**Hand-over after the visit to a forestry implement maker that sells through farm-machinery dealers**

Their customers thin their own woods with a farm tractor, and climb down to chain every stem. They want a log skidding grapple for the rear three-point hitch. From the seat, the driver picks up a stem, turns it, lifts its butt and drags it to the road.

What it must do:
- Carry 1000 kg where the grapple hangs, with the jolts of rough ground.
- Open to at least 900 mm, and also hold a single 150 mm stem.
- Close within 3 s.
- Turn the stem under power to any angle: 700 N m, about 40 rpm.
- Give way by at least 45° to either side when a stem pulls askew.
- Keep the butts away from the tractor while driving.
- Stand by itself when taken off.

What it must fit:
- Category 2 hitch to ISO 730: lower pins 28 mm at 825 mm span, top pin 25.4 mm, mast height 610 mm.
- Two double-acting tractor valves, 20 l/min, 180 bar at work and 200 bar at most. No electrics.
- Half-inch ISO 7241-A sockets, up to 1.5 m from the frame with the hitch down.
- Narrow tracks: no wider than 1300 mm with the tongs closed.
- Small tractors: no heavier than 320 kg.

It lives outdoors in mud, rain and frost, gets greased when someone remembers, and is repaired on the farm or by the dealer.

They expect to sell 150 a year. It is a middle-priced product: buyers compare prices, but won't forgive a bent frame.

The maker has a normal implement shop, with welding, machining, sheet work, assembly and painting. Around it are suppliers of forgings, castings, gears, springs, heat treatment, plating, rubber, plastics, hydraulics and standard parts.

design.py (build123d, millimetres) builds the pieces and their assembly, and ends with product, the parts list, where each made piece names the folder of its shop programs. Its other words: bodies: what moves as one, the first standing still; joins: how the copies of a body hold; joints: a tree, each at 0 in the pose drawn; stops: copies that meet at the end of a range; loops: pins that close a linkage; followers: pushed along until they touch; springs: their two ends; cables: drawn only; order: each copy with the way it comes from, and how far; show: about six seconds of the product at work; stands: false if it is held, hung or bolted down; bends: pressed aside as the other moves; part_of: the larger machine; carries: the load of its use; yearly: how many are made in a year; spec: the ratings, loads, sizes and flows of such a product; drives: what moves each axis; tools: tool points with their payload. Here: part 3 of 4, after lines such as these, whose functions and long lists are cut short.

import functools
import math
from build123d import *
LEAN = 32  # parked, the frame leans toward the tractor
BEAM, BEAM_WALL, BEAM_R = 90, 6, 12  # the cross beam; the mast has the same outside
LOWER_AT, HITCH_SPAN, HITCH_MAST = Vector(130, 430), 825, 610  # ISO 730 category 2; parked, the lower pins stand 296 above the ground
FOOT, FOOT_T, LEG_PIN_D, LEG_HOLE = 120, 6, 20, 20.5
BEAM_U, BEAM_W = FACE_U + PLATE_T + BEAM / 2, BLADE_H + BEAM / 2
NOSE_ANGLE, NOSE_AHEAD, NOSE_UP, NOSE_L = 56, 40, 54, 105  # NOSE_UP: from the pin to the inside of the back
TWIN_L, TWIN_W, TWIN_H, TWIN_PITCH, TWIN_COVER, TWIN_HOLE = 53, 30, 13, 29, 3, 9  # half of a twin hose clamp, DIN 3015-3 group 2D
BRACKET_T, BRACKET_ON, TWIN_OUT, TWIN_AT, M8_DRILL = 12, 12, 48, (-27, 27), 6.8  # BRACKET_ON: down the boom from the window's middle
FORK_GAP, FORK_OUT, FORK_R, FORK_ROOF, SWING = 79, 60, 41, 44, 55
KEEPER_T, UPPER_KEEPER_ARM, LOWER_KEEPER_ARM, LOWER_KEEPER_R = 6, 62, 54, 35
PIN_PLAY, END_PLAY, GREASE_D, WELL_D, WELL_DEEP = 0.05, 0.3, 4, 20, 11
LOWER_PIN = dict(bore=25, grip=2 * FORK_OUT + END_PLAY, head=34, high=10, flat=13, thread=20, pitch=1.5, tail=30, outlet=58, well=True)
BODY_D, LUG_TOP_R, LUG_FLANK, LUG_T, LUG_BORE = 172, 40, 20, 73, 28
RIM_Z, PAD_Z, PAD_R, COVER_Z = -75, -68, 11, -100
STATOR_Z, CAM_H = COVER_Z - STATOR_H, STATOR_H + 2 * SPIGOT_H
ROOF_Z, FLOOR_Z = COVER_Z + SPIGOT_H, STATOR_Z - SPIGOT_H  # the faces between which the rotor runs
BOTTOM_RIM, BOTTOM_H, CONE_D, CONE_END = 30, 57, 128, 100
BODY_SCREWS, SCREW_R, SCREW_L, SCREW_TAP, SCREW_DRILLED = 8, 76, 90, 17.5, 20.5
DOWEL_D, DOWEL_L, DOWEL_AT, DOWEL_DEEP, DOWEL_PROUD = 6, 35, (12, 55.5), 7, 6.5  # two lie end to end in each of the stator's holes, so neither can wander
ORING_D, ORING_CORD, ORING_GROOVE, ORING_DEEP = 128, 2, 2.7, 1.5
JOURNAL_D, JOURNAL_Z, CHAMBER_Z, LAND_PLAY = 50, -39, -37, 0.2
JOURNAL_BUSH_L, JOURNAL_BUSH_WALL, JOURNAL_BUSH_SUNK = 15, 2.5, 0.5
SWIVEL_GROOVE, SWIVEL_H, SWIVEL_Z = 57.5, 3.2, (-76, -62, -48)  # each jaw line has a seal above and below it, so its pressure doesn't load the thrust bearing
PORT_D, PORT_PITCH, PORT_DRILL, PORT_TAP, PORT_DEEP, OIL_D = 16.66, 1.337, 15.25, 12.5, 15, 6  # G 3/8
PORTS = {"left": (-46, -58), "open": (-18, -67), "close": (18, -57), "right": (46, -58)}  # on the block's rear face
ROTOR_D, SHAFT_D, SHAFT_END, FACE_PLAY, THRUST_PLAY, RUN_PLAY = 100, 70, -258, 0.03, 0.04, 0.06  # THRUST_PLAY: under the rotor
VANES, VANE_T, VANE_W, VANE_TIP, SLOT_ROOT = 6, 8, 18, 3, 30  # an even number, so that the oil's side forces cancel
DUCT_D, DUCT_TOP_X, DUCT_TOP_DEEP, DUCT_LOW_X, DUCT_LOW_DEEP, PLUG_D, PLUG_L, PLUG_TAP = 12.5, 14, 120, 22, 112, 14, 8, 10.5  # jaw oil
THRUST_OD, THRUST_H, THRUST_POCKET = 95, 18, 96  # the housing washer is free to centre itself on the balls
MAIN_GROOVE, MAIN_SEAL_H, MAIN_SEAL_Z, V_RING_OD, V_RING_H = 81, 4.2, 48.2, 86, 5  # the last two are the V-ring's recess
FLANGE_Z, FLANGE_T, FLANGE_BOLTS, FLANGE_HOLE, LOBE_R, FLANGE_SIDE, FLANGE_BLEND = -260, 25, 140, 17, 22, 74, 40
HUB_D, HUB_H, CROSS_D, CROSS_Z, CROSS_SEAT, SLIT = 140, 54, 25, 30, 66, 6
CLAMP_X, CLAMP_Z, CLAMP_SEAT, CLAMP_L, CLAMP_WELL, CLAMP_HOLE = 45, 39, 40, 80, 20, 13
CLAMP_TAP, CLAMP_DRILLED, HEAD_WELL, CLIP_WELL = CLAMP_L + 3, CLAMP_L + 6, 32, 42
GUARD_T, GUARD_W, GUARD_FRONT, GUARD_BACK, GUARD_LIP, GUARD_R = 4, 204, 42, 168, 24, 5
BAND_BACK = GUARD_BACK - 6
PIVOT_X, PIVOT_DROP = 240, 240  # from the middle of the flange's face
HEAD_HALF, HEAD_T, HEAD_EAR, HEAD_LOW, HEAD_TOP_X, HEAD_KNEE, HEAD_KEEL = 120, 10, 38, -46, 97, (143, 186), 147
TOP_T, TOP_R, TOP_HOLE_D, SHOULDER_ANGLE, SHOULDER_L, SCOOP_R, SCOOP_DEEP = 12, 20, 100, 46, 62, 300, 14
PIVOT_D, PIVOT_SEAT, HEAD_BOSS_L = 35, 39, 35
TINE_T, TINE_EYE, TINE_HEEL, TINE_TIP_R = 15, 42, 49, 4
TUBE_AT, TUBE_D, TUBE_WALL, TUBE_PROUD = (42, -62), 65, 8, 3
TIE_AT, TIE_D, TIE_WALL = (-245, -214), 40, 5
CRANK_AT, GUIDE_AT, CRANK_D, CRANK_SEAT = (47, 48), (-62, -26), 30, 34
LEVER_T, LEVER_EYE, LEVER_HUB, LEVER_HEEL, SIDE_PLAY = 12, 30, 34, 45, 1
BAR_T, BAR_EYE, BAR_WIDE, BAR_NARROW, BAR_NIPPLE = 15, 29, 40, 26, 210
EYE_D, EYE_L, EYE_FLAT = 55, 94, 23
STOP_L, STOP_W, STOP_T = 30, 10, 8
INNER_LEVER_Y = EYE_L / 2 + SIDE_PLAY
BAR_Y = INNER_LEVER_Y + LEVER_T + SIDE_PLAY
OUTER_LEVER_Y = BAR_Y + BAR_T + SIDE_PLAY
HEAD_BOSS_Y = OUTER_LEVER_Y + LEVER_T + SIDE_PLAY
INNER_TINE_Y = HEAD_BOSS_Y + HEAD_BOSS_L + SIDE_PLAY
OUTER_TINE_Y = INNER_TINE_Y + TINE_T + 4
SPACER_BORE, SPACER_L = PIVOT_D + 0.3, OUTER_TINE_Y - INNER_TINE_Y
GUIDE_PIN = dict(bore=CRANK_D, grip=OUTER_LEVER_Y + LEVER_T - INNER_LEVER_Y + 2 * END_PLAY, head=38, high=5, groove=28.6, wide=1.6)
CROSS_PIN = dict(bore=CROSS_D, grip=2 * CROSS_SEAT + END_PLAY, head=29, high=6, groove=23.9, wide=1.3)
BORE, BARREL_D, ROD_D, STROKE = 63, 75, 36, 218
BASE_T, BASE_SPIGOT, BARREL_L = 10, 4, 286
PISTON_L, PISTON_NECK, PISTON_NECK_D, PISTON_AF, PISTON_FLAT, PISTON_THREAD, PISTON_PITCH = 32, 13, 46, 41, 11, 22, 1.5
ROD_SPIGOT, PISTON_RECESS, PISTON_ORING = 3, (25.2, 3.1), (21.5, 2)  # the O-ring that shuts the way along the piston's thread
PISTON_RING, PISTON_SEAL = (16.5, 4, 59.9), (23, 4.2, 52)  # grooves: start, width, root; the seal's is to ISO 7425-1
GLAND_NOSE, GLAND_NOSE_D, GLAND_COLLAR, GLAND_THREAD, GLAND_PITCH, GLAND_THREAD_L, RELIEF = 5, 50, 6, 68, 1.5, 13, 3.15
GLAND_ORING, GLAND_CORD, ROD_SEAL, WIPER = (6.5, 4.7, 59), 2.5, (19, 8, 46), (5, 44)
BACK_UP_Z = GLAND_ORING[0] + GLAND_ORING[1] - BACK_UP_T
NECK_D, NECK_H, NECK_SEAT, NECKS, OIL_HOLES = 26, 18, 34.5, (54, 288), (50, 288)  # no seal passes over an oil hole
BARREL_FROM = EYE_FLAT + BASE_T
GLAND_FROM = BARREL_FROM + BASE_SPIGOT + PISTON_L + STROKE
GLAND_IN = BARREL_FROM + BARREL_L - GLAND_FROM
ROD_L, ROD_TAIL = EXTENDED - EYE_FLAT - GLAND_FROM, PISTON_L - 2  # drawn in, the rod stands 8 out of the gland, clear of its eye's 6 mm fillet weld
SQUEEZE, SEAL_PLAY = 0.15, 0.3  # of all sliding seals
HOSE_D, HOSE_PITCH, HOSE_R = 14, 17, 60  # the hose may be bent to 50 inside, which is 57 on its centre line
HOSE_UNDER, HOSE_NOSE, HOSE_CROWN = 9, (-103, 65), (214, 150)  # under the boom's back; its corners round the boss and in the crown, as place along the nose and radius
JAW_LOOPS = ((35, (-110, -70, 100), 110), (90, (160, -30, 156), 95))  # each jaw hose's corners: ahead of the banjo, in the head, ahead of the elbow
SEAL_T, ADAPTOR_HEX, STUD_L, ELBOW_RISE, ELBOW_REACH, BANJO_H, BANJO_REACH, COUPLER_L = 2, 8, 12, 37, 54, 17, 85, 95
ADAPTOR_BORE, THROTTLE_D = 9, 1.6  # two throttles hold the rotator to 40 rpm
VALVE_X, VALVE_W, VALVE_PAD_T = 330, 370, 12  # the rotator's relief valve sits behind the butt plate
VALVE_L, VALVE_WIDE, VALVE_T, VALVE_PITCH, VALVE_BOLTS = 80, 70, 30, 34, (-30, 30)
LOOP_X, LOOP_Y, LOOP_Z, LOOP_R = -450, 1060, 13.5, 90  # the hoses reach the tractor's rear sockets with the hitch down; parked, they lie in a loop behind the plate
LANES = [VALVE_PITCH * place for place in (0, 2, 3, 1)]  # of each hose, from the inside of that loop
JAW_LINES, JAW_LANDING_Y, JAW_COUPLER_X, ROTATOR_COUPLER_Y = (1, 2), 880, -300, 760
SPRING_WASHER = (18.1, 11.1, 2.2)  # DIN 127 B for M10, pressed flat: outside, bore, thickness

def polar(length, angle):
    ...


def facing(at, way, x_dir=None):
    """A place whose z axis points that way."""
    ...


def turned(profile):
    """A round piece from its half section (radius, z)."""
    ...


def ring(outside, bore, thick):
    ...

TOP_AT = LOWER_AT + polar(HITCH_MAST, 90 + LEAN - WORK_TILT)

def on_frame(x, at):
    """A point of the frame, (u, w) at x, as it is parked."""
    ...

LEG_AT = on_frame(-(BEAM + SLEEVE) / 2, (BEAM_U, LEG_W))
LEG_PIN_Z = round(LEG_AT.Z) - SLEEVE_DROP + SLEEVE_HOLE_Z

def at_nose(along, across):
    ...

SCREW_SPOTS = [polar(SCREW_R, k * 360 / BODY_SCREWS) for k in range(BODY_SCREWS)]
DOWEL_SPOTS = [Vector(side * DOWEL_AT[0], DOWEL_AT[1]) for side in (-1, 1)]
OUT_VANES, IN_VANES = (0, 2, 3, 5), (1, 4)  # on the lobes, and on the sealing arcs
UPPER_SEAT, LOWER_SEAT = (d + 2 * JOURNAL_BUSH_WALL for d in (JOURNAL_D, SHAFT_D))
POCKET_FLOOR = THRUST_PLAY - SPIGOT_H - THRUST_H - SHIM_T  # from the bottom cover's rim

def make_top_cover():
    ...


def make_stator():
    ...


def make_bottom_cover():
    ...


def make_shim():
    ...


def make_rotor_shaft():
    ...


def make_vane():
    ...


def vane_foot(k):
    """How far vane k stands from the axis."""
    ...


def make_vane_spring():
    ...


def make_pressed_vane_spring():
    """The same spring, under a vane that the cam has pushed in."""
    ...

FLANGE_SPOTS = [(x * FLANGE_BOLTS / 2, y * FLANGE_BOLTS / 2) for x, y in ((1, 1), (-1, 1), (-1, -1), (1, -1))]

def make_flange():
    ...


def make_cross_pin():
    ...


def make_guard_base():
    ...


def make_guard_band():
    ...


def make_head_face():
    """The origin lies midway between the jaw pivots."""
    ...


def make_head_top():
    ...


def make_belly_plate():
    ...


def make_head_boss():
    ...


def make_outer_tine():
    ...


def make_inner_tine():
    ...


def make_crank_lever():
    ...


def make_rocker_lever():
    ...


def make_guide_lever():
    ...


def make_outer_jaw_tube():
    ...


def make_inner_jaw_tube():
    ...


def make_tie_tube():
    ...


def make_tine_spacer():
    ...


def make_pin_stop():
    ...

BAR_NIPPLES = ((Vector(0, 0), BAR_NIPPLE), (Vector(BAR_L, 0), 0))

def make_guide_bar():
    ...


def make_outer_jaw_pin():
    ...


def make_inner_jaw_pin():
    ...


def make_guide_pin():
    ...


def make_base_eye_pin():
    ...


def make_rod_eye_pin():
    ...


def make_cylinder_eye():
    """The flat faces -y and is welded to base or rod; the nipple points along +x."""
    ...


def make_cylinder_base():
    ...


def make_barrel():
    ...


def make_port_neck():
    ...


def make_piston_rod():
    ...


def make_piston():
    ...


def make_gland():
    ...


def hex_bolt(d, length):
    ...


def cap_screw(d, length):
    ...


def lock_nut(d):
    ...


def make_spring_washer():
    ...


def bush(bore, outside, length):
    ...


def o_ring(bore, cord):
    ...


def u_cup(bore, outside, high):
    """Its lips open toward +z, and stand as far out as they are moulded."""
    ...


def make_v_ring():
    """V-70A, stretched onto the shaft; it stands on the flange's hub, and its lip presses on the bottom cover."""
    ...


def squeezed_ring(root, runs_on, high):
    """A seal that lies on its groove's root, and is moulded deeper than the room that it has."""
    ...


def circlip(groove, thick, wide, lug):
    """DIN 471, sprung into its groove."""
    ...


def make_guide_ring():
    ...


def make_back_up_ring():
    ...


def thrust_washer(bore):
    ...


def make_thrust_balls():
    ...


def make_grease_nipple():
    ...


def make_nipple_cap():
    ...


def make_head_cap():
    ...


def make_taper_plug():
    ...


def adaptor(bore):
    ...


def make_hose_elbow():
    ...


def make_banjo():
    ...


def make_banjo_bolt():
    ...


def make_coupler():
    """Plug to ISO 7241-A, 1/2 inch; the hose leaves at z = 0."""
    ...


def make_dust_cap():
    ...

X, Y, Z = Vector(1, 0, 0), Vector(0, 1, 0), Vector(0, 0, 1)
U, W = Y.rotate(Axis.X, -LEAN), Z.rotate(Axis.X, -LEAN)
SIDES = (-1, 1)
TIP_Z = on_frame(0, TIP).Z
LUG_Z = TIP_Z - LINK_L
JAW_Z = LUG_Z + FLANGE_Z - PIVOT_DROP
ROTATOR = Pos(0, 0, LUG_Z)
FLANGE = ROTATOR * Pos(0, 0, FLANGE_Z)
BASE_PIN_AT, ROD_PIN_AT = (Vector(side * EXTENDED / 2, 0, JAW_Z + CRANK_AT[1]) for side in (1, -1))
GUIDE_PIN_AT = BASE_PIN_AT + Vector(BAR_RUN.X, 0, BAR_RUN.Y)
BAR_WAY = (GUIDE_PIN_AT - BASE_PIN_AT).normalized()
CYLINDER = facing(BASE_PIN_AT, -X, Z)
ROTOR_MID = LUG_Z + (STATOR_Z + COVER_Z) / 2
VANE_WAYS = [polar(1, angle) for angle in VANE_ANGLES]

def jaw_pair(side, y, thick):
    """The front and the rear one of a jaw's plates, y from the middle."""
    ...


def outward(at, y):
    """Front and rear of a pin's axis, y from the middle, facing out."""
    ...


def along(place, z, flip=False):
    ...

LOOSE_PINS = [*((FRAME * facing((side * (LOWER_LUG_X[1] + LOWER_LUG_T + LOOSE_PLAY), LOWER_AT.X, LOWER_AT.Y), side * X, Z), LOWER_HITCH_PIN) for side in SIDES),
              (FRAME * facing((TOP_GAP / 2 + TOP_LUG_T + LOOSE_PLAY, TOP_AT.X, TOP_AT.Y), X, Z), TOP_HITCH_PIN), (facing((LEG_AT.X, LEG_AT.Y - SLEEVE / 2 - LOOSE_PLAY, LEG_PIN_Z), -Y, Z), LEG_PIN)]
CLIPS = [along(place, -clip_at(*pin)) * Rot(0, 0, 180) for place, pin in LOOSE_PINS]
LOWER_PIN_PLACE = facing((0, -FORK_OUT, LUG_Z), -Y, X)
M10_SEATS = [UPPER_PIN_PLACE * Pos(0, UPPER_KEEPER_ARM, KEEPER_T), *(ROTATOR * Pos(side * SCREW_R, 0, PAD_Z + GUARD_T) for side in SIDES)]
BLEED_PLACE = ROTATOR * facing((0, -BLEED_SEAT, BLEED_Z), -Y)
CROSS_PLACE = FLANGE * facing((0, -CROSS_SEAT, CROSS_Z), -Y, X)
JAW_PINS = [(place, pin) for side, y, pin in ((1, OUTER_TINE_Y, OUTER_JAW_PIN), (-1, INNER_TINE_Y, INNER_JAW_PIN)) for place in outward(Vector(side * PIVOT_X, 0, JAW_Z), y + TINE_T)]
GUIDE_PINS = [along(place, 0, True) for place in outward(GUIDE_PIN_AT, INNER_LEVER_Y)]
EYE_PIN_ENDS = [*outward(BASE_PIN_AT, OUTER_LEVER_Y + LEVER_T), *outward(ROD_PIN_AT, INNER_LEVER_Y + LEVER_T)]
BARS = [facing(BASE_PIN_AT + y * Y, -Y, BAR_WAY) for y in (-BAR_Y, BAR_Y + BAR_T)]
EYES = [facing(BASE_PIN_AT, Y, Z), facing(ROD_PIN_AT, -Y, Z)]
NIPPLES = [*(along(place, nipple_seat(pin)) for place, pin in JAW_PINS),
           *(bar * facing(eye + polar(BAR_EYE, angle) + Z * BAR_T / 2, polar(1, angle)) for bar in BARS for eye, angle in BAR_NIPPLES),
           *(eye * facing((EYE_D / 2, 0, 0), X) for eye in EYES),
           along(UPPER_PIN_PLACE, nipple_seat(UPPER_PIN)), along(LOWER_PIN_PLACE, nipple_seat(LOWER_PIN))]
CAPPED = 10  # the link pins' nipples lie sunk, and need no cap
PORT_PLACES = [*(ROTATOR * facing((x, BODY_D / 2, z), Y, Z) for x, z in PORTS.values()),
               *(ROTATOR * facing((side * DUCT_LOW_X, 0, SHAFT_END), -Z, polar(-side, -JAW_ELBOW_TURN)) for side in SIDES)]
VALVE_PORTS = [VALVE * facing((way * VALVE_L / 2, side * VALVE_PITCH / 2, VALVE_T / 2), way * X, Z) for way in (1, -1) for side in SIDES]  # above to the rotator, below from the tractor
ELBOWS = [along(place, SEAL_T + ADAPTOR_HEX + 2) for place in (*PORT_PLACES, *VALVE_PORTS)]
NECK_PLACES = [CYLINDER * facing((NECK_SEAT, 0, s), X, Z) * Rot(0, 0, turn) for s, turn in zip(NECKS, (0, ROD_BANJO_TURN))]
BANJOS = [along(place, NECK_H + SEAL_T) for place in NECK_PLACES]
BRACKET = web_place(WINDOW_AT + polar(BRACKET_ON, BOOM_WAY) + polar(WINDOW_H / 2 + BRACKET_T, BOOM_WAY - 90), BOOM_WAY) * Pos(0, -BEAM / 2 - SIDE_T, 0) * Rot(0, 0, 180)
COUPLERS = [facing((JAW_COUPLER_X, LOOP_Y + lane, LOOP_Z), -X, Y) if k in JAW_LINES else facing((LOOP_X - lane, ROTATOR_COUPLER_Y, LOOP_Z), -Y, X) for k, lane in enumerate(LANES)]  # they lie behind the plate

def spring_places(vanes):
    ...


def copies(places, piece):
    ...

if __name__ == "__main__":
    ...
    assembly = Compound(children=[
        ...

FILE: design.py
        along(LOWER_PIN_PLACE, -LOWER_PIN["grip"], True) * ring(37, 21, 3),  # Washer M20-1
        *copies([*(along(place, -pin["grip"] - 4, True) for place, pin in JAW_PINS), along(LOWER_PIN_PLACE, -LOWER_PIN["grip"] - 3, True)], lock_nut(20)),  # Lock nut M20
        *copies([along(place, SPRING_WASHER[2]) for place in M10_SEATS], hex_bolt(10, 20)),  # Bolt M10
        *copies(M10_SEATS, make_spring_washer()),  # Spring washer
        LOWER_PIN_PLACE * Pos(0, LOWER_KEEPER_ARM, KEEPER_T) * cap_screw(10, 16),  # Keeper screw-1
        along(BLEED_PLACE, 1.5) * cap_screw(10, 12),  # Bleed screw-1
        BLEED_PLACE * ring(16, 10.7, 1.5),  # Bleed seal-1
        *copies([LOWER_PIN_PLACE * Pos(0, LOWER_KEEPER_ARM, KEEPER_T), along(BLEED_PLACE, 1.5)], make_head_cap()),  # Screw cap
        ROTATOR * make_top_cover(),  # Top cover-1
        *copies([along(place, -30) for place in outward(Z * LUG_Z, LUG_T / 2)], bush(LOWER_PIN["bore"], LUG_BORE, 30)),  # Lug bush
        *copies([ROTATOR * Pos(0, 0, z + SEAL_PLAY) for z in SWIVEL_Z], squeezed_ring(SWIVEL_GROOVE, JOURNAL_D, SWIVEL_H - 2 * SEAL_PLAY)),  # Swivel seal
        ROTATOR * Pos(0, 0, ROOF_Z + JOURNAL_BUSH_SUNK) * bush(JOURNAL_D, UPPER_SEAT, JOURNAL_BUSH_L),  # Upper shaft bush-1
        ROTATOR * Pos(0, 0, FLOOR_Z) * make_stator(),  # Stator-1
        *copies([ROTATOR * Pos(0, 0, z) for z in (FLOOR_Z - ORING_DEEP / 2, ROOF_Z + ORING_DEEP / 2)], o_ring(ORING_D, ORING_CORD)),  # Body O-ring
        *copies([ROTATOR * Pos(p.X, p.Y, z) for z in (FLOOR_Z - DOWEL_PROUD, ROOF_Z + DOWEL_PROUD - DOWEL_L) for p in DOWEL_SPOTS], turned([(0, 0), (2.4, 0), (3, 0.6), (3, DOWEL_L - 0.6), (2.4, DOWEL_L), (0, DOWEL_L)])),  # Dowel
        ROTATOR * Pos(0, 0, STATOR_Z) * make_bottom_cover(),  # Bottom cover-1
        along(ROTATOR, STATOR_Z + POCKET_FLOOR - JOURNAL_BUSH_SUNK, True) * bush(SHAFT_D, LOWER_SEAT, JOURNAL_BUSH_L),  # Lower shaft bush-1
        *copies([ROTATOR * facing((p.X, p.Y, STATOR_Z - BOTTOM_RIM), -Z) for p in SCREW_SPOTS], cap_screw(10, SCREW_L)),  # Body screw
        ROTATOR * Pos(0, 0, STATOR_Z + POCKET_FLOOR) * make_shim(),  # Shim-1
        ROTATOR * Pos(0, 0, FLOOR_Z + THRUST_PLAY - THRUST_H) * thrust_washer(SHAFT_D + 2),  # Thrust housing washer-1
        ROTATOR * Pos(0, 0, FLOOR_Z + THRUST_PLAY - THRUST_H / 2) * make_thrust_balls(),  # Thrust balls-1
        along(ROTATOR, FLOOR_Z + THRUST_PLAY, True) * thrust_washer(SHAFT_D),  # Thrust shaft washer-1
        ROTATOR * Pos(0, 0, STATOR_Z - MAIN_SEAL_Z + SEAL_PLAY) * squeezed_ring(MAIN_GROOVE, SHAFT_D, MAIN_SEAL_H - 2 * SEAL_PLAY),  # Main seal-1
        along(FLANGE, HUB_H) * make_v_ring(),  # V-ring-1
        ROTATOR * make_rotor_shaft(),  # Rotor shaft-1
        *copies([ROTATOR * Pos(side * DUCT_TOP_X, 0, JOURNAL_Z) for side in SIDES], make_taper_plug()),  # Duct plug
        *copies([facing(way * vane_foot(k) + Z * ROTOR_MID, way.cross(Z), way) for k, way in enumerate(VANE_WAYS)], make_vane()),  # Vane
        *copies(spring_places(OUT_VANES), make_vane_spring()),  # Vane spring
        *copies(spring_places(IN_VANES), make_pressed_vane_spring()),  # Pressed vane spring
        FLANGE * make_flange(),  # Flange-1
        CROSS_PLACE * make_cross_pin(),  # Cross pin-1
        along(CROSS_PLACE, -CROSS_PIN["grip"] - 0.05, True) * circlip(CROSS_PIN["groove"], 1.2, 3, 4.4),  # Circlip 25-1
        FLANGE * facing((CLAMP_X, -CLAMP_SEAT, CLAMP_Z), -Y) * cap_screw(12, CLAMP_L),  # Clamp screw-1
        *copies([FLANGE * facing((*p, -TOP_T), -Z, X) for p in FLANGE_SPOTS], hex_bolt(16, 65)),  # Flange bolt
        *copies([FLANGE * Pos(*p, FLANGE_T) for p in FLANGE_SPOTS], ring(30, 17, 3)),  # Washer M16
        *copies([FLANGE * Pos(*p, FLANGE_T + 3) for p in FLANGE_SPOTS], lock_nut(16)),  # Lock nut M16
        ROTATOR * Pos(0, 0, PAD_Z) * make_guard_base(),  # Guard base-1
        ROTATOR * facing((0, BAND_BACK, PAD_Z + GUARD_T), -Y, X) * make_guard_band(),  # Guard band-1
        *copies([*PORT_PLACES, *(along(place, z) for place in NECK_PLACES for z in (NECK_H, NECK_H + SEAL_T + BANJO_H)), *VALVE_PORTS], ring(23.8, 17.3, SEAL_T)),  # Bonded seal
        *copies([along(place, SEAL_T) for place in (*PORT_PLACES, *VALVE_PORTS[:2])], adaptor(ADAPTOR_BORE)),  # Port adaptor
        *copies([along(place, SEAL_T) for place in VALVE_PORTS[2:]], adaptor(THROTTLE_D)),  # Throttle adaptor
        *copies(ELBOWS, make_hose_elbow()),  # Hose elbow
        *copies(BANJOS, make_banjo()),  # Banjo
        *copies([along(place, BANJO_H + SEAL_T) for place in BANJOS], make_banjo_bolt()),  # Banjo bolt
        *copies(COUPLERS, make_coupler()),  # Quick coupler
        *copies(COUPLERS, make_dust_cap()),  # Dust cap
        *copies([facing((0, y, JAW_Z), -Y, X) for y in (HEAD_T - HEAD_HALF, HEAD_HALF)], make_head_face()),  # Head face
        FLANGE * Pos(0, 0, -TOP_T) * make_head_top(),  # Head top-1
        Pos(0, 0, JAW_Z + HEAD_LOW) * make_belly_plate(),  # Belly plate-1
        *copies([p for side in (1, -1) for p in jaw_pair(side, HEAD_BOSS_Y, HEAD_BOSS_L)], make_head_boss()),  # Head boss
        *copies(jaw_pair(1, OUTER_TINE_Y, TINE_T), make_outer_tine()),  # Outer tine
        *copies(jaw_pair(1, INNER_TINE_Y, SPACER_L), make_tine_spacer()),  # Tine spacer
        *copies([*jaw_pair(1, INNER_LEVER_Y, LEVER_T), *jaw_pair(1, OUTER_LEVER_Y, LEVER_T)], make_crank_lever()),  # Crank lever
        facing((PIVOT_X + TUBE_AT[0], -OUTER_TINE_Y - TINE_T - TUBE_PROUD, JAW_Z + TUBE_AT[1]), Y) * make_outer_jaw_tube(),  # Outer jaw tube-1
        *copies(jaw_pair(-1, INNER_TINE_Y, TINE_T), make_inner_tine()),  # Inner tine
        *copies(jaw_pair(-1, INNER_LEVER_Y, LEVER_T), make_rocker_lever()),  # Rocker lever
        *copies(jaw_pair(-1, OUTER_LEVER_Y, LEVER_T), make_guide_lever()),  # Guide lever
        facing((-PIVOT_X - TUBE_AT[0], -INNER_TINE_Y - TINE_T - TUBE_PROUD, JAW_Z + TUBE_AT[1]), Y) * make_inner_jaw_tube(),  # Inner jaw tube-1
        facing((-PIVOT_X - TIE_AT[0], -INNER_TINE_Y, JAW_Z + TIE_AT[1]), Y) * make_tie_tube(),  # Tie tube-1
        *copies([place * Pos(0, pin["flat"] + 0.3 + STOP_W / 2, 0) for place, pin in JAW_PINS], make_pin_stop()),  # Pin stop
        *copies([place for place, _ in JAW_PINS[:2]], make_outer_jaw_pin()),  # Outer jaw pin
        *copies([place for place, _ in JAW_PINS[2:]], make_inner_jaw_pin()),  # Inner jaw pin
        *copies([along(place, -pin["grip"], True) for place, pin in JAW_PINS], ring(60, 21, 4)),  # Large washer
        *copies(BARS, make_guide_bar()),  # Guide bar
        *copies([bar * Pos(eye) * Rot(0, 0, angle) for bar in BARS for eye, angle in BAR_NIPPLES], bush(CRANK_D, CRANK_SEAT, BAR_T)),  # Bar bush
        *copies(GUIDE_PINS, make_guide_pin()),  # Guide pin
        *copies([along(place, -GUIDE_PIN["grip"] - 0.05, True) for place in GUIDE_PINS], circlip(GUIDE_PIN["groove"], 1.5, 3.5, 5)),  # Circlip 30
        facing(BASE_PIN_AT, Y) * make_base_eye_pin(),  # Base eye pin-1
        facing(ROD_PIN_AT, Y) * make_rod_eye_pin(),  # Rod eye pin-1
        *copies(EYE_PIN_ENDS, ring(40, 17, 6)),  # Thick washer
        *copies([along(place, 6) for place in EYE_PIN_ENDS], hex_bolt(16, 25)),  # Bolt M16
        *copies(EYES, make_cylinder_eye()),  # Cylinder eye
        *copies([along(eye, z) for eye in EYES for z in (-EYE_L / 2, EYE_L / 2 - 35)], bush(CRANK_D, CRANK_SEAT, 35)),  # Eye bush
        along(CYLINDER, EYE_FLAT) * make_cylinder_base(),  # Cylinder base-1
        along(CYLINDER, BARREL_FROM) * make_barrel(),  # Barrel-1
        *copies(NECK_PLACES, make_port_neck()),  # Port neck
        along(CYLINDER, GLAND_FROM) * make_gland(),  # Gland-1
        along(CYLINDER, GLAND_FROM + (GLAND_ORING[0] + BACK_UP_Z) / 2) * o_ring(GLAND_ORING[2] - 0.5, GLAND_CORD),  # Gland O-ring-1
        along(CYLINDER, GLAND_FROM + BACK_UP_Z) * make_back_up_ring(),  # Back-up ring-1
        along(CYLINDER, GLAND_FROM + ROD_SEAL[0] + ROD_SEAL[1], True) * u_cup(ROD_D - PIN_PLAY, ROD_SEAL[2], ROD_SEAL[1] - 1),  # Rod seal-1
        along(CYLINDER, GLAND_FROM + GLAND_IN + GLAND_COLLAR - WIPER[0]) * u_cup(ROD_D - PIN_PLAY, WIPER[1], WIPER[0]),  # Wiper-1
        along(CYLINDER, GLAND_FROM) * make_piston_rod(),  # Piston rod-1
        along(CYLINDER, GLAND_FROM - PISTON_L) * make_piston(),  # Piston-1
        along(CYLINDER, GLAND_FROM - PISTON_RECESS[1] / 2) * o_ring(*PISTON_ORING),  # Piston O-ring-1
        along(CYLINDER, GLAND_FROM - PISTON_L + PISTON_RING[0] + 0.1) * make_guide_ring(),  # Guide ring-1
        along(CYLINDER, GLAND_FROM - PISTON_L + PISTON_SEAL[0] + SEAL_PLAY) * squeezed_ring(PISTON_SEAL[2], BORE, PISTON_SEAL[1] - 2 * SEAL_PLAY),  # Piston seal-1
        *copies(NIPPLES, make_grease_nipple()),  # Grease nipple
        *copies(NIPPLES[:CAPPED], make_nipple_cap()),  # Nipple cap
    ])


# ---------------------------------------------------------------- the product

def n(name, *numbers):
    return [f"{name}-{k}" for k in numbers or (1,)]


def upto(name, count):
    return n(name, *range(1, count + 1))


def made(name, material, finish, **more):
    return {name: {"folder": name.lower().replace(" ", "_"), "material": material, "finish": finish, **more}}


def thread(male, d, pitch, z0, z1):
    return {"male": male, "d": d, "pitch": pitch, "from": [0, 0, z0], "to": [0, 0, z1]}


def bought(name, material, finish, grams, *threads, **more):
    return {"bought": name, "material": material, "finish": finish, "grams": grams, **({"threads": list(threads)} if threads else {}), **more}


def put(what, way=None, travel=0, **more):
    """Steps of the order, one for each copy."""
    return [{"put": [copy], **({"from": list(way), "travel": travel} if way is not None else {}), **more} for copy in what]


def put_pair(what, way, travel):
    """Two copies that come from opposite sides."""
    return put(what[:1], -way, travel) + put(what[1:], way, travel)


def put_along(what, places, travel):
    """Each copy comes in along the z axis of its place."""
    return [step for copy, place in zip(what, places) for step in put([copy], Plane(place).z_dir, travel)]


def group(name, *steps):
    return [{"group": name, "steps": [step for part in steps for step in part]}]


def joined(how, these, those):
    return [[a, b, how] for a in these for b in those]


def paired(how, these, those):
    return [[a, b, how] for a, b in zip(these, those)]


def hose(first, corners, last):
    """From one end to another, each (body, place, point in it), round corners (body, point, radius); no bend is tighter than HOSE_R."""
    ends = [(body, (place * Pos(at)).position, 0) for body, place, at in (first, last)]
    path = [ends[0], *((body, Vector(at), radius) for body, at, radius in corners), ends[1]]
    through = [(*path[0][:2], (path[1][1] - path[0][1]).normalized())]
    for (_, before, _), (body, corner, radius), (_, after, _) in zip(path, path[1:], path[2:]):
        into, out = (corner - before).normalized(), (after - corner).normalized()
        turn = into.get_angle(out)
        lead, steps = radius * math.tan(math.radians(turn / 2)), math.ceil(turn / 25)
        arc = Edge.make_tangent_arc(corner - into * lead, into, corner + out * lead)
        through += [(body, arc @ (k / steps), arc % (k / steps)) for k in range(steps + 1)]
    through.append((*path[-1][:2], out))
    return {"d": HOSE_D, "finish": "black rubber", "through": [[body, list(at), list(way)] for body, at, way in through]}


def elbow_end(body, k):
    return body, ELBOWS[k], (ELBOW_REACH, 0, ELBOW_RISE)


def coupler_end(k):
    return "frame", COUPLERS[k], (0, 0, 0)

def ahead(end, length, radius=HOSE_R, way=X):
    """The corner that lies straight ahead of a hose's end."""
    body, place, at = end
    return body, (place * Pos(Vector(at) + way * length)).position, radius


def on_ground(k, y, radius):
    """A corner of a hose that runs along the ground, away from the plate."""
    return "frame", (VALVE_X - VALVE_PITCH / 2 + LANES[k], y, LOOP_Z), radius


def into_loop(k):
    return on_ground(k, LOOP_Y + LANES[k], LOOP_R + LANES[k])


def supply_hose(k):
    """From an elbow behind the rotator, through the link's fork, round the boss, down the boom, out of its window and through a clamp; then to the relief valve, or to a coupler."""
    start, x, spread = elbow_end("rotator", k), (k - 1.5) * HOSE_PITCH, list(PORTS.values())[k][0]
    held = (BRACKET * Pos(TWIN_AT[k // 2] + (k % 2 - 0.5) * TWIN_PITCH, 0, BRACKET_T + TWIN_H)).position
    corners = [ahead(start, 35), ("link", (1.15 * spread, 100, TIP_Z - 145), 2 * HOSE_R),
               *(("frame", on_frame(x, at_nose(place, NOSE_UP - HOSE_UNDER)), radius) for place, radius in (HOSE_NOSE, HOSE_CROWN)),
               ("frame", (x, held.Y, held.Z), HOSE_R), ("frame", (182 + 5 * k, held.Y, held.Z), HOSE_R + 7 * k)]
    if k in JAW_LINES:
        fall = [("frame", on_frame(295 + 25 * k, (30, 512)), 2 * HOSE_R), ("frame", (325 + 25 * k, 790, 270), 3 * HOSE_R), on_ground(k, JAW_LANDING_Y, 2 * HOSE_R)]
        return hose(start, [*corners, *fall, into_loop(k)], coupler_end(k))
    end = elbow_end("frame", 6 + k // 3)
    return hose(start, [*corners, ("frame", on_frame(200 + 18 * k, (90 + 8 * k, 520 + 12 * k)), HOSE_R), ahead(end, 75 + 7 * k)], end)


def valve_hose(k):
    """From the relief valve down to the ground, and round the loop to a coupler."""
    start, end = elbow_end("frame", 8 + k // 3), coupler_end(k)
    fall = ahead(start, 0)[1].Z - COUPLERS[k].position.Z
    last = ahead(end, LOOP_Y + LANES[k] - ROTATOR_COUPLER_Y, LOOP_R + LANES[k], -Z)
    return hose(start, [ahead(start, fall / math.sin(math.radians(LEAN)), 4 * HOSE_R), into_loop(k), last], end)


def jaw_hose(k):
    """From a banjo on the cylinder to an elbow under the rotator's shaft, in a loop that rolls with the stroke."""
    (first, middle, last), start, end = JAW_LOOPS[k], ("barrel", BANJOS[k], (BANJO_REACH, 0, BANJO_H / 2)), elbow_end("head", 5 - k)
    return hose(start, [ahead(start, first), ("head", Vector(middle) + Z * JAW_Z, HOSE_R), ahead(end, last)], end)


S355, ALLOY, HARD, IRON, ORANGE, BLACK, ZINC, BRIGHT = "structural steel S355", "alloy steel 42CrMo4", "wear steel 450 HB", "ductile iron", "#f7a021 paint", "black paint", "zinc steel", "bright steel"
PIECES = {}
for name in ("Butt plate", "Wear strip", "Blade", "Cheek", "Horn", "Cross beam", "Mast", "Mast cap", "Brace", "Lower lug", "Top lug", "Leg sleeve", "Parking leg", "Leg foot", "Leg cap", "Boom side", "Boom back", "Boom belly", "Tip cheek", "Clamp bracket", "Valve pad"):
    PIECES |= made(name, S355, ORANGE)
for name in ("Boom boss", "Upper keeper", "Lower keeper", "Guard base", "Guard band", "Head face", "Head top", "Belly plate", "Head boss", "Tine spacer", "Crank lever", "Rocker lever", "Guide lever",
             "Outer jaw tube", "Inner jaw tube", "Tie tube", "Pin stop", "Guide bar", "Cylinder eye", "Cylinder base", "Port neck"):
    PIECES |= made(name, S355, BLACK)
for name in ("Lower hitch pin", "Top hitch pin", "Leg pin"):
    PIECES |= made(name, "steel C45", ZINC)
for name in ("Outer jaw pin", "Inner jaw pin", "Guide pin", "Base eye pin", "Rod eye pin", "Cross pin"):
    PIECES |= made(name, ALLOY, ZINC)
for name in ("Upper link pin", "Lower link pin"):
    PIECES |= made(name, ALLOY, "blackened steel")
for name in ("Outer tine", "Inner tine"):
    PIECES |= made(name, HARD, BLACK)
for name in ("Vane spring", "Pressed vane spring"):  # one spring, listed at its two fitted lengths
    PIECES |= made(name, "spring steel", BRIGHT)
PIECES |= made("Pendulum link", "cast steel", BLACK) | made("Top cover", IRON, BLACK) | made("Bottom cover", IRON, BLACK) | made("Shim", S355, "ground steel")
PIECES |= made("Rotor shaft", ALLOY, BRIGHT) | made("Vane", "tool steel O1", BRIGHT)
PIECES |= made("Stator", HARD, BLACK)  # its cam is finished by milling, in steel that is hard as sold, so that no quench moves it: the grinder can't follow a cam
PIECES |= made("Flange", S355, BLACK, threads=[{"male": False, "d": 12, "pitch": 1.75, "from": [CLAMP_X, SLIT / 2, CLAMP_Z], "to": [CLAMP_X, CLAMP_TAP - CLAMP_SEAT, CLAMP_Z]}])
PIECES |= made("Barrel", S355, BLACK, threads=[thread(False, GLAND_THREAD, GLAND_PITCH, BARREL_L - GLAND_THREAD_L - 1, BARREL_L)])
PIECES |= made("Gland", IRON, BLACK, threads=[thread(True, GLAND_THREAD, GLAND_PITCH, GLAND_IN - GLAND_THREAD_L, GLAND_IN - RELIEF)])
PIECES |= made("Piston rod", S355, "chrome", threads=[thread(True, PISTON_THREAD, PISTON_PITCH, -ROD_TAIL, -ROD_SPIGOT - RELIEF)])
PIECES |= made("Piston", IRON, BRIGHT, threads=[thread(False, PISTON_THREAD, PISTON_PITCH, 0, PISTON_L - PISTON_RECESS[1])])
BRONZE, PU, THRUST = "phosphor bronze", "polyurethane rubber 93 shore a", "thrust ball bearing 51114, 70 x 95 x 18"
ADAPTOR_THREADS = (thread(True, PORT_D, PORT_PITCH, 0, -STUD_L), thread(True, PORT_D, PORT_PITCH, ADAPTOR_HEX, ADAPTOR_HEX + STUD_L))
PIECES |= {
    "Lower R-clip": bought("R-clip 6 mm, for 26 to 32 mm pin, DIN11024, zinc-plated", "spring steel", ZINC, 62),
    "Top R-clip": bought("R-clip 5 mm, for 20 to 26 mm pin, DIN11024, zinc-plated", "spring steel", ZINC, 35),
    "Leg R-clip": bought("R-clip 4 mm, for 16 to 20 mm pin, DIN11024, zinc-plated", "spring steel", ZINC, 18, flexible=True),
    "Pivot bush": bought("bronze bush 35 x 39 x 35", BRONZE, "bronze", 70),
    "Lug bush": bought("bronze bush 25 x 28 x 30", BRONZE, "bronze", 32),
    "Bar bush": bought("bronze bush 30 x 34 x 15", BRONZE, "bronze", 26),
    "Eye bush": bought("bronze bush 30 x 34 x 35", BRONZE, "bronze", 61),
    "Upper shaft bush": bought("bronze bush 50 x 55 x 15", BRONZE, "bronze", 53),
    "Lower shaft bush": bought("bronze bush 70 x 75 x 15", BRONZE, "bronze", 74),
    "Leg catch pin": bought("slotted spring pin ISO 8752 10 x 60, heavy duty, 70.16 kN", "spring steel", "blackened spring steel", 22),
    "Spring washer": bought("spring lock washer M10, DIN 127 B, 10.2 x 18.1 x 2.2", "zinc steel", ZINC, 2.6),
    "Washer M16": {"bought": "ISO7089 M16"}, "Washer M20": {"bought": "ISO7089 M20"}, "Washer M24": {"bought": "ISO7089 M24"},
    "Lock nut M16": {"bought": "ISO7040 M16"}, "Lock nut M20": {"bought": "ISO10511 M20x1.5"}, "Lock nut M24": {"bought": "ISO10511 M24x2"},
    # Hexagon bolts are of class 10.9, socket screws of class 12.9.
    "Bolt M8": {"bought": "ISO4017 M8x40"}, "Bolt M10": {"bought": "ISO4017 M10x20"}, "Bolt M16": {"bought": "ISO4017 M16x25"}, "Flange bolt": {"bought": "ISO4017 M16x65"},
    "Keeper screw": {"bought": "ISO4762 M10x16", "finish": "blackened steel"}, "Bleed screw": {"bought": "ISO4762 M10x12", "finish": "blackened steel"},
    "Body screw": {"bought": f"ISO4762 M10x{SCREW_L}", "finish": "blackened steel"}, "Clamp screw": {"bought": f"ISO4762 M12x{CLAMP_L}", "finish": "blackened steel"},
    "Dowel": {"bought": f"ISO2338 {DOWEL_D}x{DOWEL_L}"},
    "Large washer": bought("large washer ISO 7093 M20, 21 x 60 x 4", "steel", ZINC, 78),
    "Thick washer": bought("thick washer DIN 7349 M16, 17 x 40 x 6", "steel", ZINC, 48),
    "Circlip 25": bought("shaft circlip DIN 471 25 x 1.2, groove 23.9 x 1.3", "spring steel", "blackened spring steel", 2, flexible=True),
    "Circlip 30": bought("shaft circlip DIN 471 30 x 1.5, groove 28.6 x 1.6", "spring steel", "blackened spring steel", 3, flexible=True),
    "Thrust housing washer": bought(THRUST, "bearing steel 100Cr6", "ground steel", 130),
    "Thrust balls": bought(THRUST, "bearing steel 100Cr6", BRIGHT, 88),
    "Thrust shaft washer": bought(THRUST, "bearing steel 100Cr6", "ground steel", 133),
    "Body O-ring": {"bought": f"ORING {ORING_D}x{ORING_CORD}", "material": "rubber NBR"},
    "Gland O-ring": {"bought": "ORING 58.5x2.5", "material": "rubber NBR"}, "Piston O-ring": {"bought": "ORING 21.5x2", "material": "rubber NBR"},
    "Back-up ring": bought("back-up ring 59 x 63 x 1.4, PTFE, scarf cut", "PTFE", "white plastic", 1.2, flexible=True),
    "Swivel seal": bought("rotary seal for a 50 x 57.5 x 3.2 groove, PTFE on NBR, 300 bar", "rubber NBR", "black rubber", 4),
    "Main seal": bought("rotary seal for a 70 x 81 x 4.2 groove, PTFE on NBR, 300 bar", "rubber NBR", "black rubber", 8),
    "V-ring": bought("V-ring V-70A, dirt seal for a 70 mm shaft, fitted width 9", "rubber NBR", "black rubber", 8),
    "Rod seal": bought("U-cup rod seal 36 x 46 x 7, polyurethane, 400 bar", PU, "blue", 4),
    "Wiper": bought("metal-cased rod wiper seal 36 x 44 x 5", "rubber NBR", "black rubber", 2),
    "Piston seal": bought("double-acting piston seal for a 63 x 52 x 4.2 groove, 400 bar", PU, "blue", 8),
    "Guide ring": bought("split guide ring for a 63 x 59.9 x 4 groove", "acetal (POM)", "orange plastic", 2, flexible=True),
    "Bleed seal": bought("bonded seal M10, 400 bar", "zinc steel", ZINC, 1),
    "Bonded seal": bought("bonded seal G 3/8, 400 bar", "zinc steel", ZINC, 2.4),
    "Duct plug": bought("taper screw plug DIN906 M14x1.5", "mild steel S235", "blackened steel", 10, thread(True, PLUG_D, 1.5, 0, -PLUG_L)),
    "Port adaptor": bought("hydraulic adaptor G 3/8 to G 3/8, 400 bar", "steel", ZINC, 50, *ADAPTOR_THREADS),
    "Throttle adaptor": bought(f"hydraulic adaptor G 3/8 to G 3/8 with a {THROTTLE_D} mm orifice, 400 bar", "steel", ZINC, 65, *ADAPTOR_THREADS),
    "Relief valve": bought("dual cross-port relief valve, in line, G 3/8, 35 l/min, set to 200 bar", "steel", ZINC, 1200,
                           *({"male": False, "d": PORT_D, "pitch": PORT_PITCH, "from": [way * VALVE_L / 2, side * VALVE_PITCH / 2, VALVE_T / 2], "to": [way * (VALVE_L / 2 - PORT_TAP), side * VALVE_PITCH / 2, VALVE_T / 2]}
                             for way in SIDES for side in SIDES)),
    "Edge trim": bought("self-gripping edge trim with a steel core for 8 mm plate, cut to 70", "rubber EPDM", "black rubber", 8),
    "Hose elbow": bought("crimped hose end DN6, 90 degrees, swivel nut G 3/8, 350 bar", "steel", ZINC, 110, thread(False, PORT_D, PORT_PITCH, 0, STUD_L - 2)),
    "Banjo": bought("crimped banjo hose end DN6, G 3/8, 350 bar", "steel", ZINC, 140),
    "Banjo bolt": bought("banjo bolt G 3/8", "steel", ZINC, 65, thread(True, PORT_D, PORT_PITCH, -BANJO_H - 2 * SEAL_T, -BANJO_H - 2 * SEAL_T - STUD_L)),
    "Quick coupler": bought("quick coupler plug ISO 7241-A 1/2 inch on a crimped hose end DN6, 250 bar", "steel", ZINC, 260),
    "Hose clamp half": bought("half of a twin clamp for two 14 mm hoses, DIN 3015-3 group 2D", "PP", "black plastic", 14),
    "Hose clamp cover": bought("cover plate of a twin clamp, DIN 3015-3 group 2D, phosphated", "steel", "blackened steel", 35),
    "Dust cap": bought("dust cap for a 1/2 inch coupler plug", "rubber", "red rubber", 6),
    "Grease nipple": bought("grease nipple M8x1, DIN 71412 A, straight", "zinc steel", ZINC, 4.4, thread(True, 8, 1, -5.5, 0)),
    "Nipple cap": bought("protective cap for a grease nipple", "LDPE", "#e8503c plastic", 1),
    "Screw cap": bought("protective cap for an M10 socket head", "LDPE", "#e8763a plastic", 2),
}

PINS_BY_HAND = [*upto("Lower hitch pin", 2), *n("Top hitch pin"), *n("Leg pin")]
R_CLIPS = [*upto("Lower R-clip", 2), *n("Top R-clip"), *n("Leg R-clip")]
FRAME_WELDS = [
    *joined("weld", n("Cross beam"), [*n("Mast"), *upto("Brace", 2), *upto("Lower lug", 4), *n("Blade"), *n("Butt plate"), *upto("Cheek", 2)]),
    *joined("weld", n("Mast"), [*n("Mast cap"), *upto("Brace", 2), *upto("Top lug", 2), *n("Leg sleeve"), *upto("Boom side", 2)]), *joined("weld", n("Mast cap"), upto("Top lug", 2)),
    *joined("weld", n("Butt plate"), [*n("Wear strip"), *n("Blade"), *upto("Cheek", 2), *upto("Boom side", 2), *n("Mast"), *upto("Lower lug", 4), *n("Valve pad")]),
    *joined("weld", n("Blade"), upto("Cheek", 2)), *paired("weld", upto("Horn", 2), upto("Cheek", 2)),
    *joined("weld", upto("Boom side", 2), [*n("Boom back"), *n("Boom belly"), *n("Boom boss")]), *paired("weld", upto("Tip cheek", 2), upto("Boom side", 2)),
    *joined("weld", upto("Tip cheek", 2), [*n("Boom boss"), *n("Boom back")]),
    *paired("weld", [*n("Boom back"), *n("Boom belly")], [*n("Mast"), *n("Butt plate")]), *paired("weld", n("Clamp bracket"), n("Boom side", 2))]
OTHER_WELDS = [
    *joined("weld", n("Parking leg"), [*n("Leg foot"), *n("Leg cap")]), *paired("weld", n("Guard base"), n("Guard band")),
    *joined("weld", upto("Head face", 2), [*n("Head top"), *n("Belly plate")]), *paired("weld", upto("Head boss", 4), n("Head face", 1, 2, 1, 2)),
    *joined("weld", n("Outer jaw tube"), [*upto("Crank lever", 4), *upto("Outer tine", 2)]), *paired("weld", upto("Tine spacer", 2), upto("Outer tine", 2)),
    *joined("weld", n("Inner jaw tube"), [*upto("Rocker lever", 2), *upto("Guide lever", 2), *upto("Inner tine", 2)]), *joined("weld", n("Tie tube"), upto("Inner tine", 2)),
    *paired("weld", upto("Pin stop", 4), [*upto("Outer tine", 2), *upto("Inner tine", 2)]),
    *joined("weld", n("Barrel"), [*n("Cylinder base"), *upto("Port neck", 2)]), *paired("weld", upto("Cylinder eye", 2), [*n("Cylinder base"), *n("Piston rod")])]
FITS = [
    *paired("snap", R_CLIPS[:3], PINS_BY_HAND),
    *paired("press", upto("Pivot bush", 6), [*n("Boom boss", 1, 1), *upto("Head boss", 4)]), *joined("press", [*upto("Lug bush", 2), *n("Upper shaft bush")], n("Top cover")),
    *paired("press", [*n("Lower shaft bush"), *n("Leg catch pin")], [*n("Bottom cover"), *n("Parking leg")]), *paired("clamp", n("Edge trim"), n("Boom side", 2)),
    *paired("press", upto("Bar bush", 4), n("Guide bar", 1, 1, 2, 2)), *paired("press", upto("Eye bush", 4), n("Cylinder eye", 1, 1, 2, 2)),
    *joined("press", upto("Dowel", 4), n("Stator")), *paired("clamp", n("Flange"), n("Rotor shaft")),
    *paired("snap", upto("Nipple cap", CAPPED), upto("Grease nipple", CAPPED)), *paired("press", upto("Screw cap", 2), [*n("Keeper screw"), *n("Bleed screw")]),
    *paired("press", upto("Dust cap", 4), upto("Quick coupler", 4)), *paired("press", [*n("V-ring"), *n("Wiper")], [*n("Rotor shaft"), *n("Gland")])]


def greased(*numbers):
    return [*n("Grease nipple", *numbers), *n("Nipple cap", *numbers)]


def put_nipples(*numbers):
    places = [NIPPLES[k - 1] for k in numbers]
    return put_along(n("Grease nipple", *numbers), places, 20) + put_along(n("Nipple cap", *numbers) if numbers[0] <= CAPPED else [], places, 12)


def put_ports(*numbers):
    return [step for k in numbers for name in ("Bonded seal", "Port adaptor", "Hose elbow") for step in put_along(n(name, k), [PORT_PLACES[k - 1]], 16)]


VALVE_FITTINGS = list(zip(n("Bonded seal", 11, 12, 13, 14), [*n("Port adaptor", 7, 8), *upto("Throttle adaptor", 2)], n("Hose elbow", 7, 8, 9, 10)))


def vane_springs(k):
    name, row = ("Vane spring", OUT_VANES) if k in OUT_VANES else ("Pressed vane spring", IN_VANES)
    return n(name, *range(3 * row.index(k) + 1, 3 * row.index(k) + 4))


BODIES = {
    "hitch": [*upto("Lower hitch pin", 2), *upto("Lower R-clip", 2)],
    "frame": [*sorted({copy for weld in FRAME_WELDS for copy in weld[:2]}), *upto("Pivot bush", 2), *upto("Hose clamp half", 4), *upto("Hose clamp cover", 2), *upto("Bolt M8", 4),
              *n("Edge trim"), *n("Relief valve"), *(copy for fittings in VALVE_FITTINGS for copy in fittings),
              *upto("Quick coupler", 4), *upto("Dust cap", 4)],
    "top pin": [PINS_BY_HAND[2], R_CLIPS[2]],
    "leg": [*n("Parking leg"), *n("Leg foot"), *n("Leg cap"), *n("Leg catch pin")],
    "leg pin": [PINS_BY_HAND[3]],
    "leg clip": [R_CLIPS[3]],
    "link": [*(f"{name}-1" for name in ("Pendulum link", "Upper link pin", "Upper keeper", "Washer M24", "Lock nut M24", "Lower link pin", "Lower keeper", "Washer M20", "Spring washer", "Bolt M10", "Keeper screw", "Screw cap")),
             *n("Lock nut M20", 5), *n("Grease nipple", 11, 12)],
    "rotator": [*(f"{name}-1" for name in ("Top cover", "Upper shaft bush", "Stator", "Bottom cover", "Lower shaft bush", "Shim", "Thrust housing washer", "Thrust balls", "Main seal", "Guard base", "Guard band", "Bleed screw", "Bleed seal")),
                *upto("Lug bush", 2), *upto("Swivel seal", 3), *upto("Body O-ring", 2), *upto("Dowel", 4), *upto("Body screw", BODY_SCREWS), *n("Bolt M10", 2, 3), *n("Spring washer", 2, 3), *n("Screw cap", 2),
                *upto("Bonded seal", 4), *upto("Port adaptor", 4), *upto("Hose elbow", 4)],
    "head": [*(f"{name}-1" for name in ("Rotor shaft", "Thrust shaft washer", "V-ring", "Flange", "Cross pin", "Circlip 25", "Clamp screw", "Head top", "Belly plate")),
             *upto("Duct plug", 2), *upto("Flange bolt", 4), *upto("Washer M16", 4), *upto("Lock nut M16", 4), *upto("Head face", 2), *upto("Head boss", 4), *n("Pivot bush", 3, 4, 5, 6),
             *n("Bonded seal", 5, 6), *n("Port adaptor", 5, 6), *n("Hose elbow", 5, 6), *(copy for k in range(VANES) for copy in vane_springs(k))],
    **{f"vane {k + 1}": n("Vane", k + 1) for k in range(VANES)},
    "outer jaw": [*upto("Outer tine", 2), *upto("Tine spacer", 2), *upto("Crank lever", 4), *n("Outer jaw tube"), *upto("Pin stop", 2), *upto("Outer jaw pin", 2), *upto("Large washer", 2), *upto("Lock nut M20", 2),
                  *n("Base eye pin"), *upto("Thick washer", 2), *upto("Bolt M16", 2), *greased(1, 2)],
    "inner jaw": [*upto("Inner tine", 2), *upto("Rocker lever", 2), *upto("Guide lever", 2), *n("Inner jaw tube"), *n("Tie tube"), *n("Pin stop", 3, 4), *upto("Inner jaw pin", 2), *n("Large washer", 3, 4), *n("Lock nut M20", 3, 4),
                  *upto("Guide pin", 2), *upto("Circlip 30", 2), *n("Rod eye pin"), *n("Thick washer", 3, 4), *n("Bolt M16", 3, 4), *greased(3, 4)],
    "front bar": [*n("Guide bar", 1), *n("Bar bush", 1, 2), *greased(5, 6)],
    "rear bar": [*n("Guide bar", 2), *n("Bar bush", 3, 4), *greased(7, 8)],
    "barrel": [*(f"{name}-1" for name in ("Cylinder eye", "Cylinder base", "Barrel", "Gland", "Gland O-ring", "Back-up ring", "Rod seal", "Wiper")), *upto("Eye bush", 2), *upto("Port neck", 2), *upto("Banjo", 2), *upto("Banjo bolt", 2),
               *n("Bonded seal", 7, 8, 9, 10), *greased(9)],
    "rod": [*n("Cylinder eye", 2), *n("Eye bush", 3, 4), *n("Piston rod"), *n("Piston"), *n("Piston O-ring"), *n("Guide ring"), *n("Piston seal"), *greased(10)],
}

ORDER = [
    *put(n("Cross beam")), *put([*n("Mast"), *n("Mast cap")], W, 30), *put(upto("Brace", 2), U, 100), *put(upto("Top lug", 2), -U, 90), *put(n("Leg sleeve"), -X, 30),
    *put(n("Blade"), -W, 30), *put([*n("Butt plate"), *n("Wear strip")], -U, 100), *put_pair(upto("Cheek", 2), X, 30), *put(upto("Horn", 2), -U, 30),
    *put([*upto("Lower lug", 4), *n("Valve pad")], U, 130),
    *group("boom", put(n("Boom side", 1)), put([*n("Tip cheek", 1), *n("Boom back"), *n("Boom belly"), *n("Tip cheek", 2), *n("Boom side", 2), *n("Boom boss")], X, 140)),
    *put(["@boom"], -U, 120), *put(n("Clamp bracket"), X, 20), *put_pair(upto("Pivot bush", 2), X, 40),
    *group("leg", put(n("Parking leg")), put(n("Leg foot"), -Z, 20), put(n("Leg cap"), Z, 20)), *put(["@leg"], -Z, 250), *put(n("Leg catch pin"), -Y, 65),
    *put_along(PINS_BY_HAND, [place for place, _ in LOOSE_PINS], 120),
    *(step for copy, place in zip(R_CLIPS, CLIPS) for step in put([copy], -Plane(place).x_dir, 60)),
    *group("rotator",
           put(n("Bottom cover")), put([*n("Main seal"), *n("Lower shaft bush")], Z, 60), put([*n("Shim"), *n("Body O-ring")], Z, 30),
           [{"put": [*n("Thrust housing washer"), *n("Thrust balls"), *n("Thrust shaft washer")], "from": [0, 0, 1], "travel": 30}],
           # A band, as for piston rings, holds the vanes in until the stator is on and pushes it off: a lead-in on the cam would leak past them.
           group("rotor", put(n("Rotor shaft")), put(upto("Duct plug", 2), Z, 15), *(put([*vane_springs(k), *n("Vane", k + 1)], way, 30) for k, way in enumerate(VANE_WAYS))),
           put(["@rotor"], Z, 130),
           group("stator", put(n("Stator")), put(n("Dowel", 1, 2), -Z, DOWEL_L), put(n("Dowel", 3, 4), Z, DOWEL_L)), put(["@stator"], Z, 125),
           group("top cover", put(n("Top cover")), put_pair(upto("Lug bush", 2), Y, 35), put([*n("Swivel seal", 3, 2, 1), *n("Upper shaft bush"), *n("Body O-ring", 2)], -Z, 60)),
           put(["@top cover"], Z, 65), put(upto("Body screw", BODY_SCREWS), -Z, 95),
           put([*n("Bleed seal"), *n("Bleed screw"), *n("Screw cap", 2)], -Y, 16), put_ports(2, 3, 1, 4),
           group("guard", put(n("Guard base")), put(n("Guard band"), Z, 20)), put(["@guard"], Z, 130), put([*n("Spring washer", 2, 3), *n("Bolt M10", 2, 3)], Z, 22),
           put([*n("V-ring"), *n("Flange")], -Z, 65), put([*n("Cross pin"), *n("Clamp screw")], -Y, 150), put(n("Circlip 25"), Y, 15)),
    *group("cylinder",
           put(n("Barrel")), put([*n("Cylinder base"), *n("Cylinder eye", 1)], X, 20), put(upto("Port neck", 2), Z, 20), put_pair(upto("Eye bush", 2), Y, 40),
           group("rod", put(n("Piston rod")), put(n("Cylinder eye", 2), -X, 20), put_pair(n("Eye bush", 4, 3), Y, 40),
                 group("gland", put(n("Gland")), put([*n("Rod seal"), *n("Wiper")], -X, 25), put([*n("Back-up ring"), *n("Gland O-ring")], X, 15)), put(["@gland"], X, 80),
                 group("piston", put(n("Piston")), put([*n("Piston seal"), *n("Piston O-ring")], -X, 15), put(n("Guide ring"), X, 25)), put(["@piston"], X, 40)),
           put(["@rod"], -X, 80), put_nipples(9, 10),
           *(put([*n("Bonded seal", 7 + 2 * k), *n("Banjo", k + 1), *n("Bonded seal", 8 + 2 * k), *n("Banjo bolt", k + 1)], Z, 40) for k in range(2))),
    *group("outer jaw",
           put(n("Outer jaw tube")), put_pair(n("Crank lever", 1, 2), Y, 130), put_pair(n("Crank lever", 3, 4), Y, 100),
           *(group(f"outer tine {k}", put(n("Outer tine", k)), put(n("Tine spacer", k), -side * Y, 25), put(n("Pin stop", k), side * Y, 15)) + put([f"@outer tine {k}"], side * Y, 50) for k, side in zip((1, 2), SIDES))),
    *group("inner jaw",
           put(n("Inner jaw tube")), put_pair(upto("Rocker lever", 2), Y, 110), put_pair(upto("Guide lever", 2), Y, 80), put_pair(upto("Inner tine", 2), Y, 30), put(n("Tie tube"), -Z, 80), put_pair(n("Pin stop", 3, 4), Y, 15)),
    *group("tongs",
           put(n("Head top")), put_pair(upto("Head face", 2), Y, 20), put(n("Belly plate"), -Z, 20), put_pair(n("Head boss", 1, 2), Y, 40), put_pair(n("Head boss", 3, 4), Y, 40),
           put_pair(n("Pivot bush", 3, 4), Y, 40), put_pair(n("Pivot bush", 5, 6), Y, 40),
           *(put(n("Flange bolt", k), path=[[0, 0, -130], [math.copysign(300, x), 0, 0]]) for k, (x, _) in enumerate(FLANGE_SPOTS, 1)),
           put(["@inner jaw"], -X, 650), put_pair(upto("Inner jaw pin", 2), Y, 130),
           *(group(f"guide bar {k}", put(n("Guide bar", k)), put(n("Bar bush", 2 * k - 1, 2 * k), Y, 20), put_nipples(3 + 2 * k, 4 + 2 * k)) + put([f"@guide bar {k}"], -BAR_WAY, 600) for k in (1, 2)),
           *(put(n(name, k), path=[[0, side * way, 0], [0, 0, -280]]) for name, way in (("Guide pin", -48), ("Circlip 30", 8)) for k, side in zip((1, 2), SIDES)),
           put(["@outer jaw"], X, 650), put_pair(upto("Outer jaw pin", 2), Y, 150),
           *(put_pair(n(name, k, k + 1), -Y, 30) for name in ("Large washer", "Lock nut M20") for k in (1, 3)), put_nipples(1, 2, 3, 4),
           put(["@rotator"], Z, 70), put([*upto("Washer M16", 4), *upto("Lock nut M16", 4)], Z, 29),
           *(put([*n("Bonded seal", k), *n("Port adaptor", k), *n("Hose elbow", k)], path=[[0, 0, -110], [side * 380, 0, 0]]) for k, side in zip((5, 6), SIDES)),
           put(["@cylinder"], path=[[0, 0, 15], [700, 0, 0]]), put([*n("Base eye pin"), *n("Rod eye pin")], -Y, 280),
           *(put_pair(n(name, k, k + 1), Y, 30) for name in ("Thick washer", "Bolt M16") for k in (1, 3)),
           put(n("Pendulum link"), Z, 100), put([*n("Lower link pin"), *n("Lower keeper"), *n("Keeper screw"), *n("Screw cap", 1)], -Y, 160),
           put([*n("Washer M20"), *n("Lock nut M20", 5)], Y, 31), put_nipples(12)),
    *put(["@tongs"], -Y, 400), *put([*n("Upper link pin"), *n("Upper keeper"), *n("Spring washer", 1), *n("Bolt M10", 1)], X, 220), *put([*n("Washer M24"), *n("Lock nut M24")], -X, 40), *put_nipples(11),
    *put(n("Edge trim"), path=[list(Plane(BRACKET).x_dir * -30), [60, 0, 0]]), *put([*upto("Hose clamp half", 4), *upto("Hose clamp cover", 2), *upto("Bolt M8", 2)], Plane(BRACKET).z_dir, 45),
    *group("valve", put(n("Relief valve")), *(put_along(fittings, [place] * 3, 16) for fittings, place in zip(VALVE_FITTINGS, VALVE_PORTS))), *put(["@valve", *n("Bolt M8", 3, 4)], U, 100),
    *put(upto("Quick coupler", 4), Z, 30), *put_along(upto("Dust cap", 4), COUPLERS, 20),
]

BACKSTOP, TRAIL = 5.46, 80  # the closed tongs swing forward until they meet the blade, and trail so far behind the plumb of the upright plate
LEG_LIFT = (Vector(0, LEG_AT.Y - FOOT / 2, FOOT_T) - on_frame(0, (BEAM_U + BEAM / 2, 0))).dot(U) / -U.Z
TURN_TILT = 24  # the open tongs clear the plate as they turn when the top link is let out so far
PULLED = 80  # the leg's pin and its clip are out
CHAMBERS = [polar(ROTOR_D / 2 + 3, 90 - side * 50) + Z * ROTOR_MID for side in SIDES]  # under the two rear kidneys
OIL_ENDS = [CHAMBERS[0], along(PORT_PLACES[4], -2).position, along(PORT_PLACES[5], -2).position, CHAMBERS[1]]


def hinge(name, on, moves, at, axis, **more):
    return {"name": name, "type": "hinge", "on": on, "moves": moves, "at": list(at), "axis": list(axis), **more}


def slide(name, on, moves, at, axis, travel, **more):
    return {"name": name, "type": "slide", "on": on, "moves": moves, "at": list(at), "axis": list(axis), "range": travel, **more}


product = {
    "name": "Three-point-hitch log skidding grapple with rotator",
    "yearly": 150,
    "part_of": "tractor",
    "pieces": PIECES,
    "bodies": BODIES,
    # Cut edges that a hand meets are tumbled or chamfered 0.3; those in a seam stay square, and the bead takes them.
    # The cylinder's base is butt-welded; all other welds are MAG fillet welds. Piston, gland, clamp screw, keeper screw and the eye pins' bolts are set with thread-locking adhesive, which is listed as no join
    "joins": [*FRAME_WELDS, *OTHER_WELDS, *FITS],
    "joints": [
        hinge("hitch tilt", "hitch", "frame", on_frame(0, LOWER_AT), X, range=[0, LEAN + 15], holds_by="load"),
        hinge("top pin", "frame", "top pin", on_frame(0, TOP_AT), X, holds_by="hand"),  # it turns freely, and pulls out once its clip is off
        slide("leg pin", "frame", "leg pin", (LEG_AT.X, LEG_AT.Y, LEG_PIN_Z), -Y, [0, PULLED], comes_out=True, after={"leg clip": PULLED}),
        slide("leg clip", "frame", "leg clip", CLIPS[3].position, -Plane(CLIPS[3]).x_dir, [0, PULLED], comes_out=True, holds_by=[R_CLIPS[3], PINS_BY_HAND[3]]),
        slide("leg", "frame", "leg", LEG_AT, Z, [0, LEG_LIFT], after={"leg clip": PULLED, "leg pin": PULLED}, holds_by=["Leg pin-1", "Parking leg-1"]),
        hinge("pendulum", "frame", "link", Z * TIP_Z, X, range=[-LEAN - TRAIL, BACKSTOP], holds_by="load"),  # rearward there is no stop: the pull of the stem ends the swing
        hinge("side swing", "link", "rotator", Z * LUG_Z, Y, range=[-SWING, SWING], holds_by="load"),
        hinge("rotator", "rotator", "head", Z * ROTOR_MID, Z, after={"pendulum": -TURN_TILT}),
        *(slide(f"vane {k + 1}", "head", f"vane {k + 1}", way * ROTOR_D / 2 + Z * ROTOR_MID, way, [vane_foot(1) - vane_foot(k), vane_foot(0) - vane_foot(k)]) for k, way in enumerate(VANE_WAYS)),
        hinge("outer jaw", "head", "outer jaw", (PIVOT_X, 0, JAW_Z), -Y),
        hinge("inner jaw", "head", "inner jaw", (-PIVOT_X, 0, JAW_Z), Y),
        hinge("front bar", "outer jaw", "front bar", BASE_PIN_AT - Y * (BAR_Y + BAR_T / 2), Y),
        hinge("rear bar", "outer jaw", "rear bar", BASE_PIN_AT + Y * (BAR_Y + BAR_T / 2), Y),
        hinge("base eye", "outer jaw", "barrel", BASE_PIN_AT, Y),
        slide("cylinder", "barrel", "rod", along(CYLINDER, GLAND_FROM).position, X, [0, STROKE]),
    ],
    "loops": [{"between": ["rod", "inner jaw"], "at": list(ROD_PIN_AT), "axis": list(Y)},
              *({"between": [bar, "inner jaw"], "at": list(GUIDE_PIN_AT + side * Y * (BAR_Y + BAR_T / 2)), "axis": list(Y)} for bar, side in zip(("front bar", "rear bar"), SIDES))],
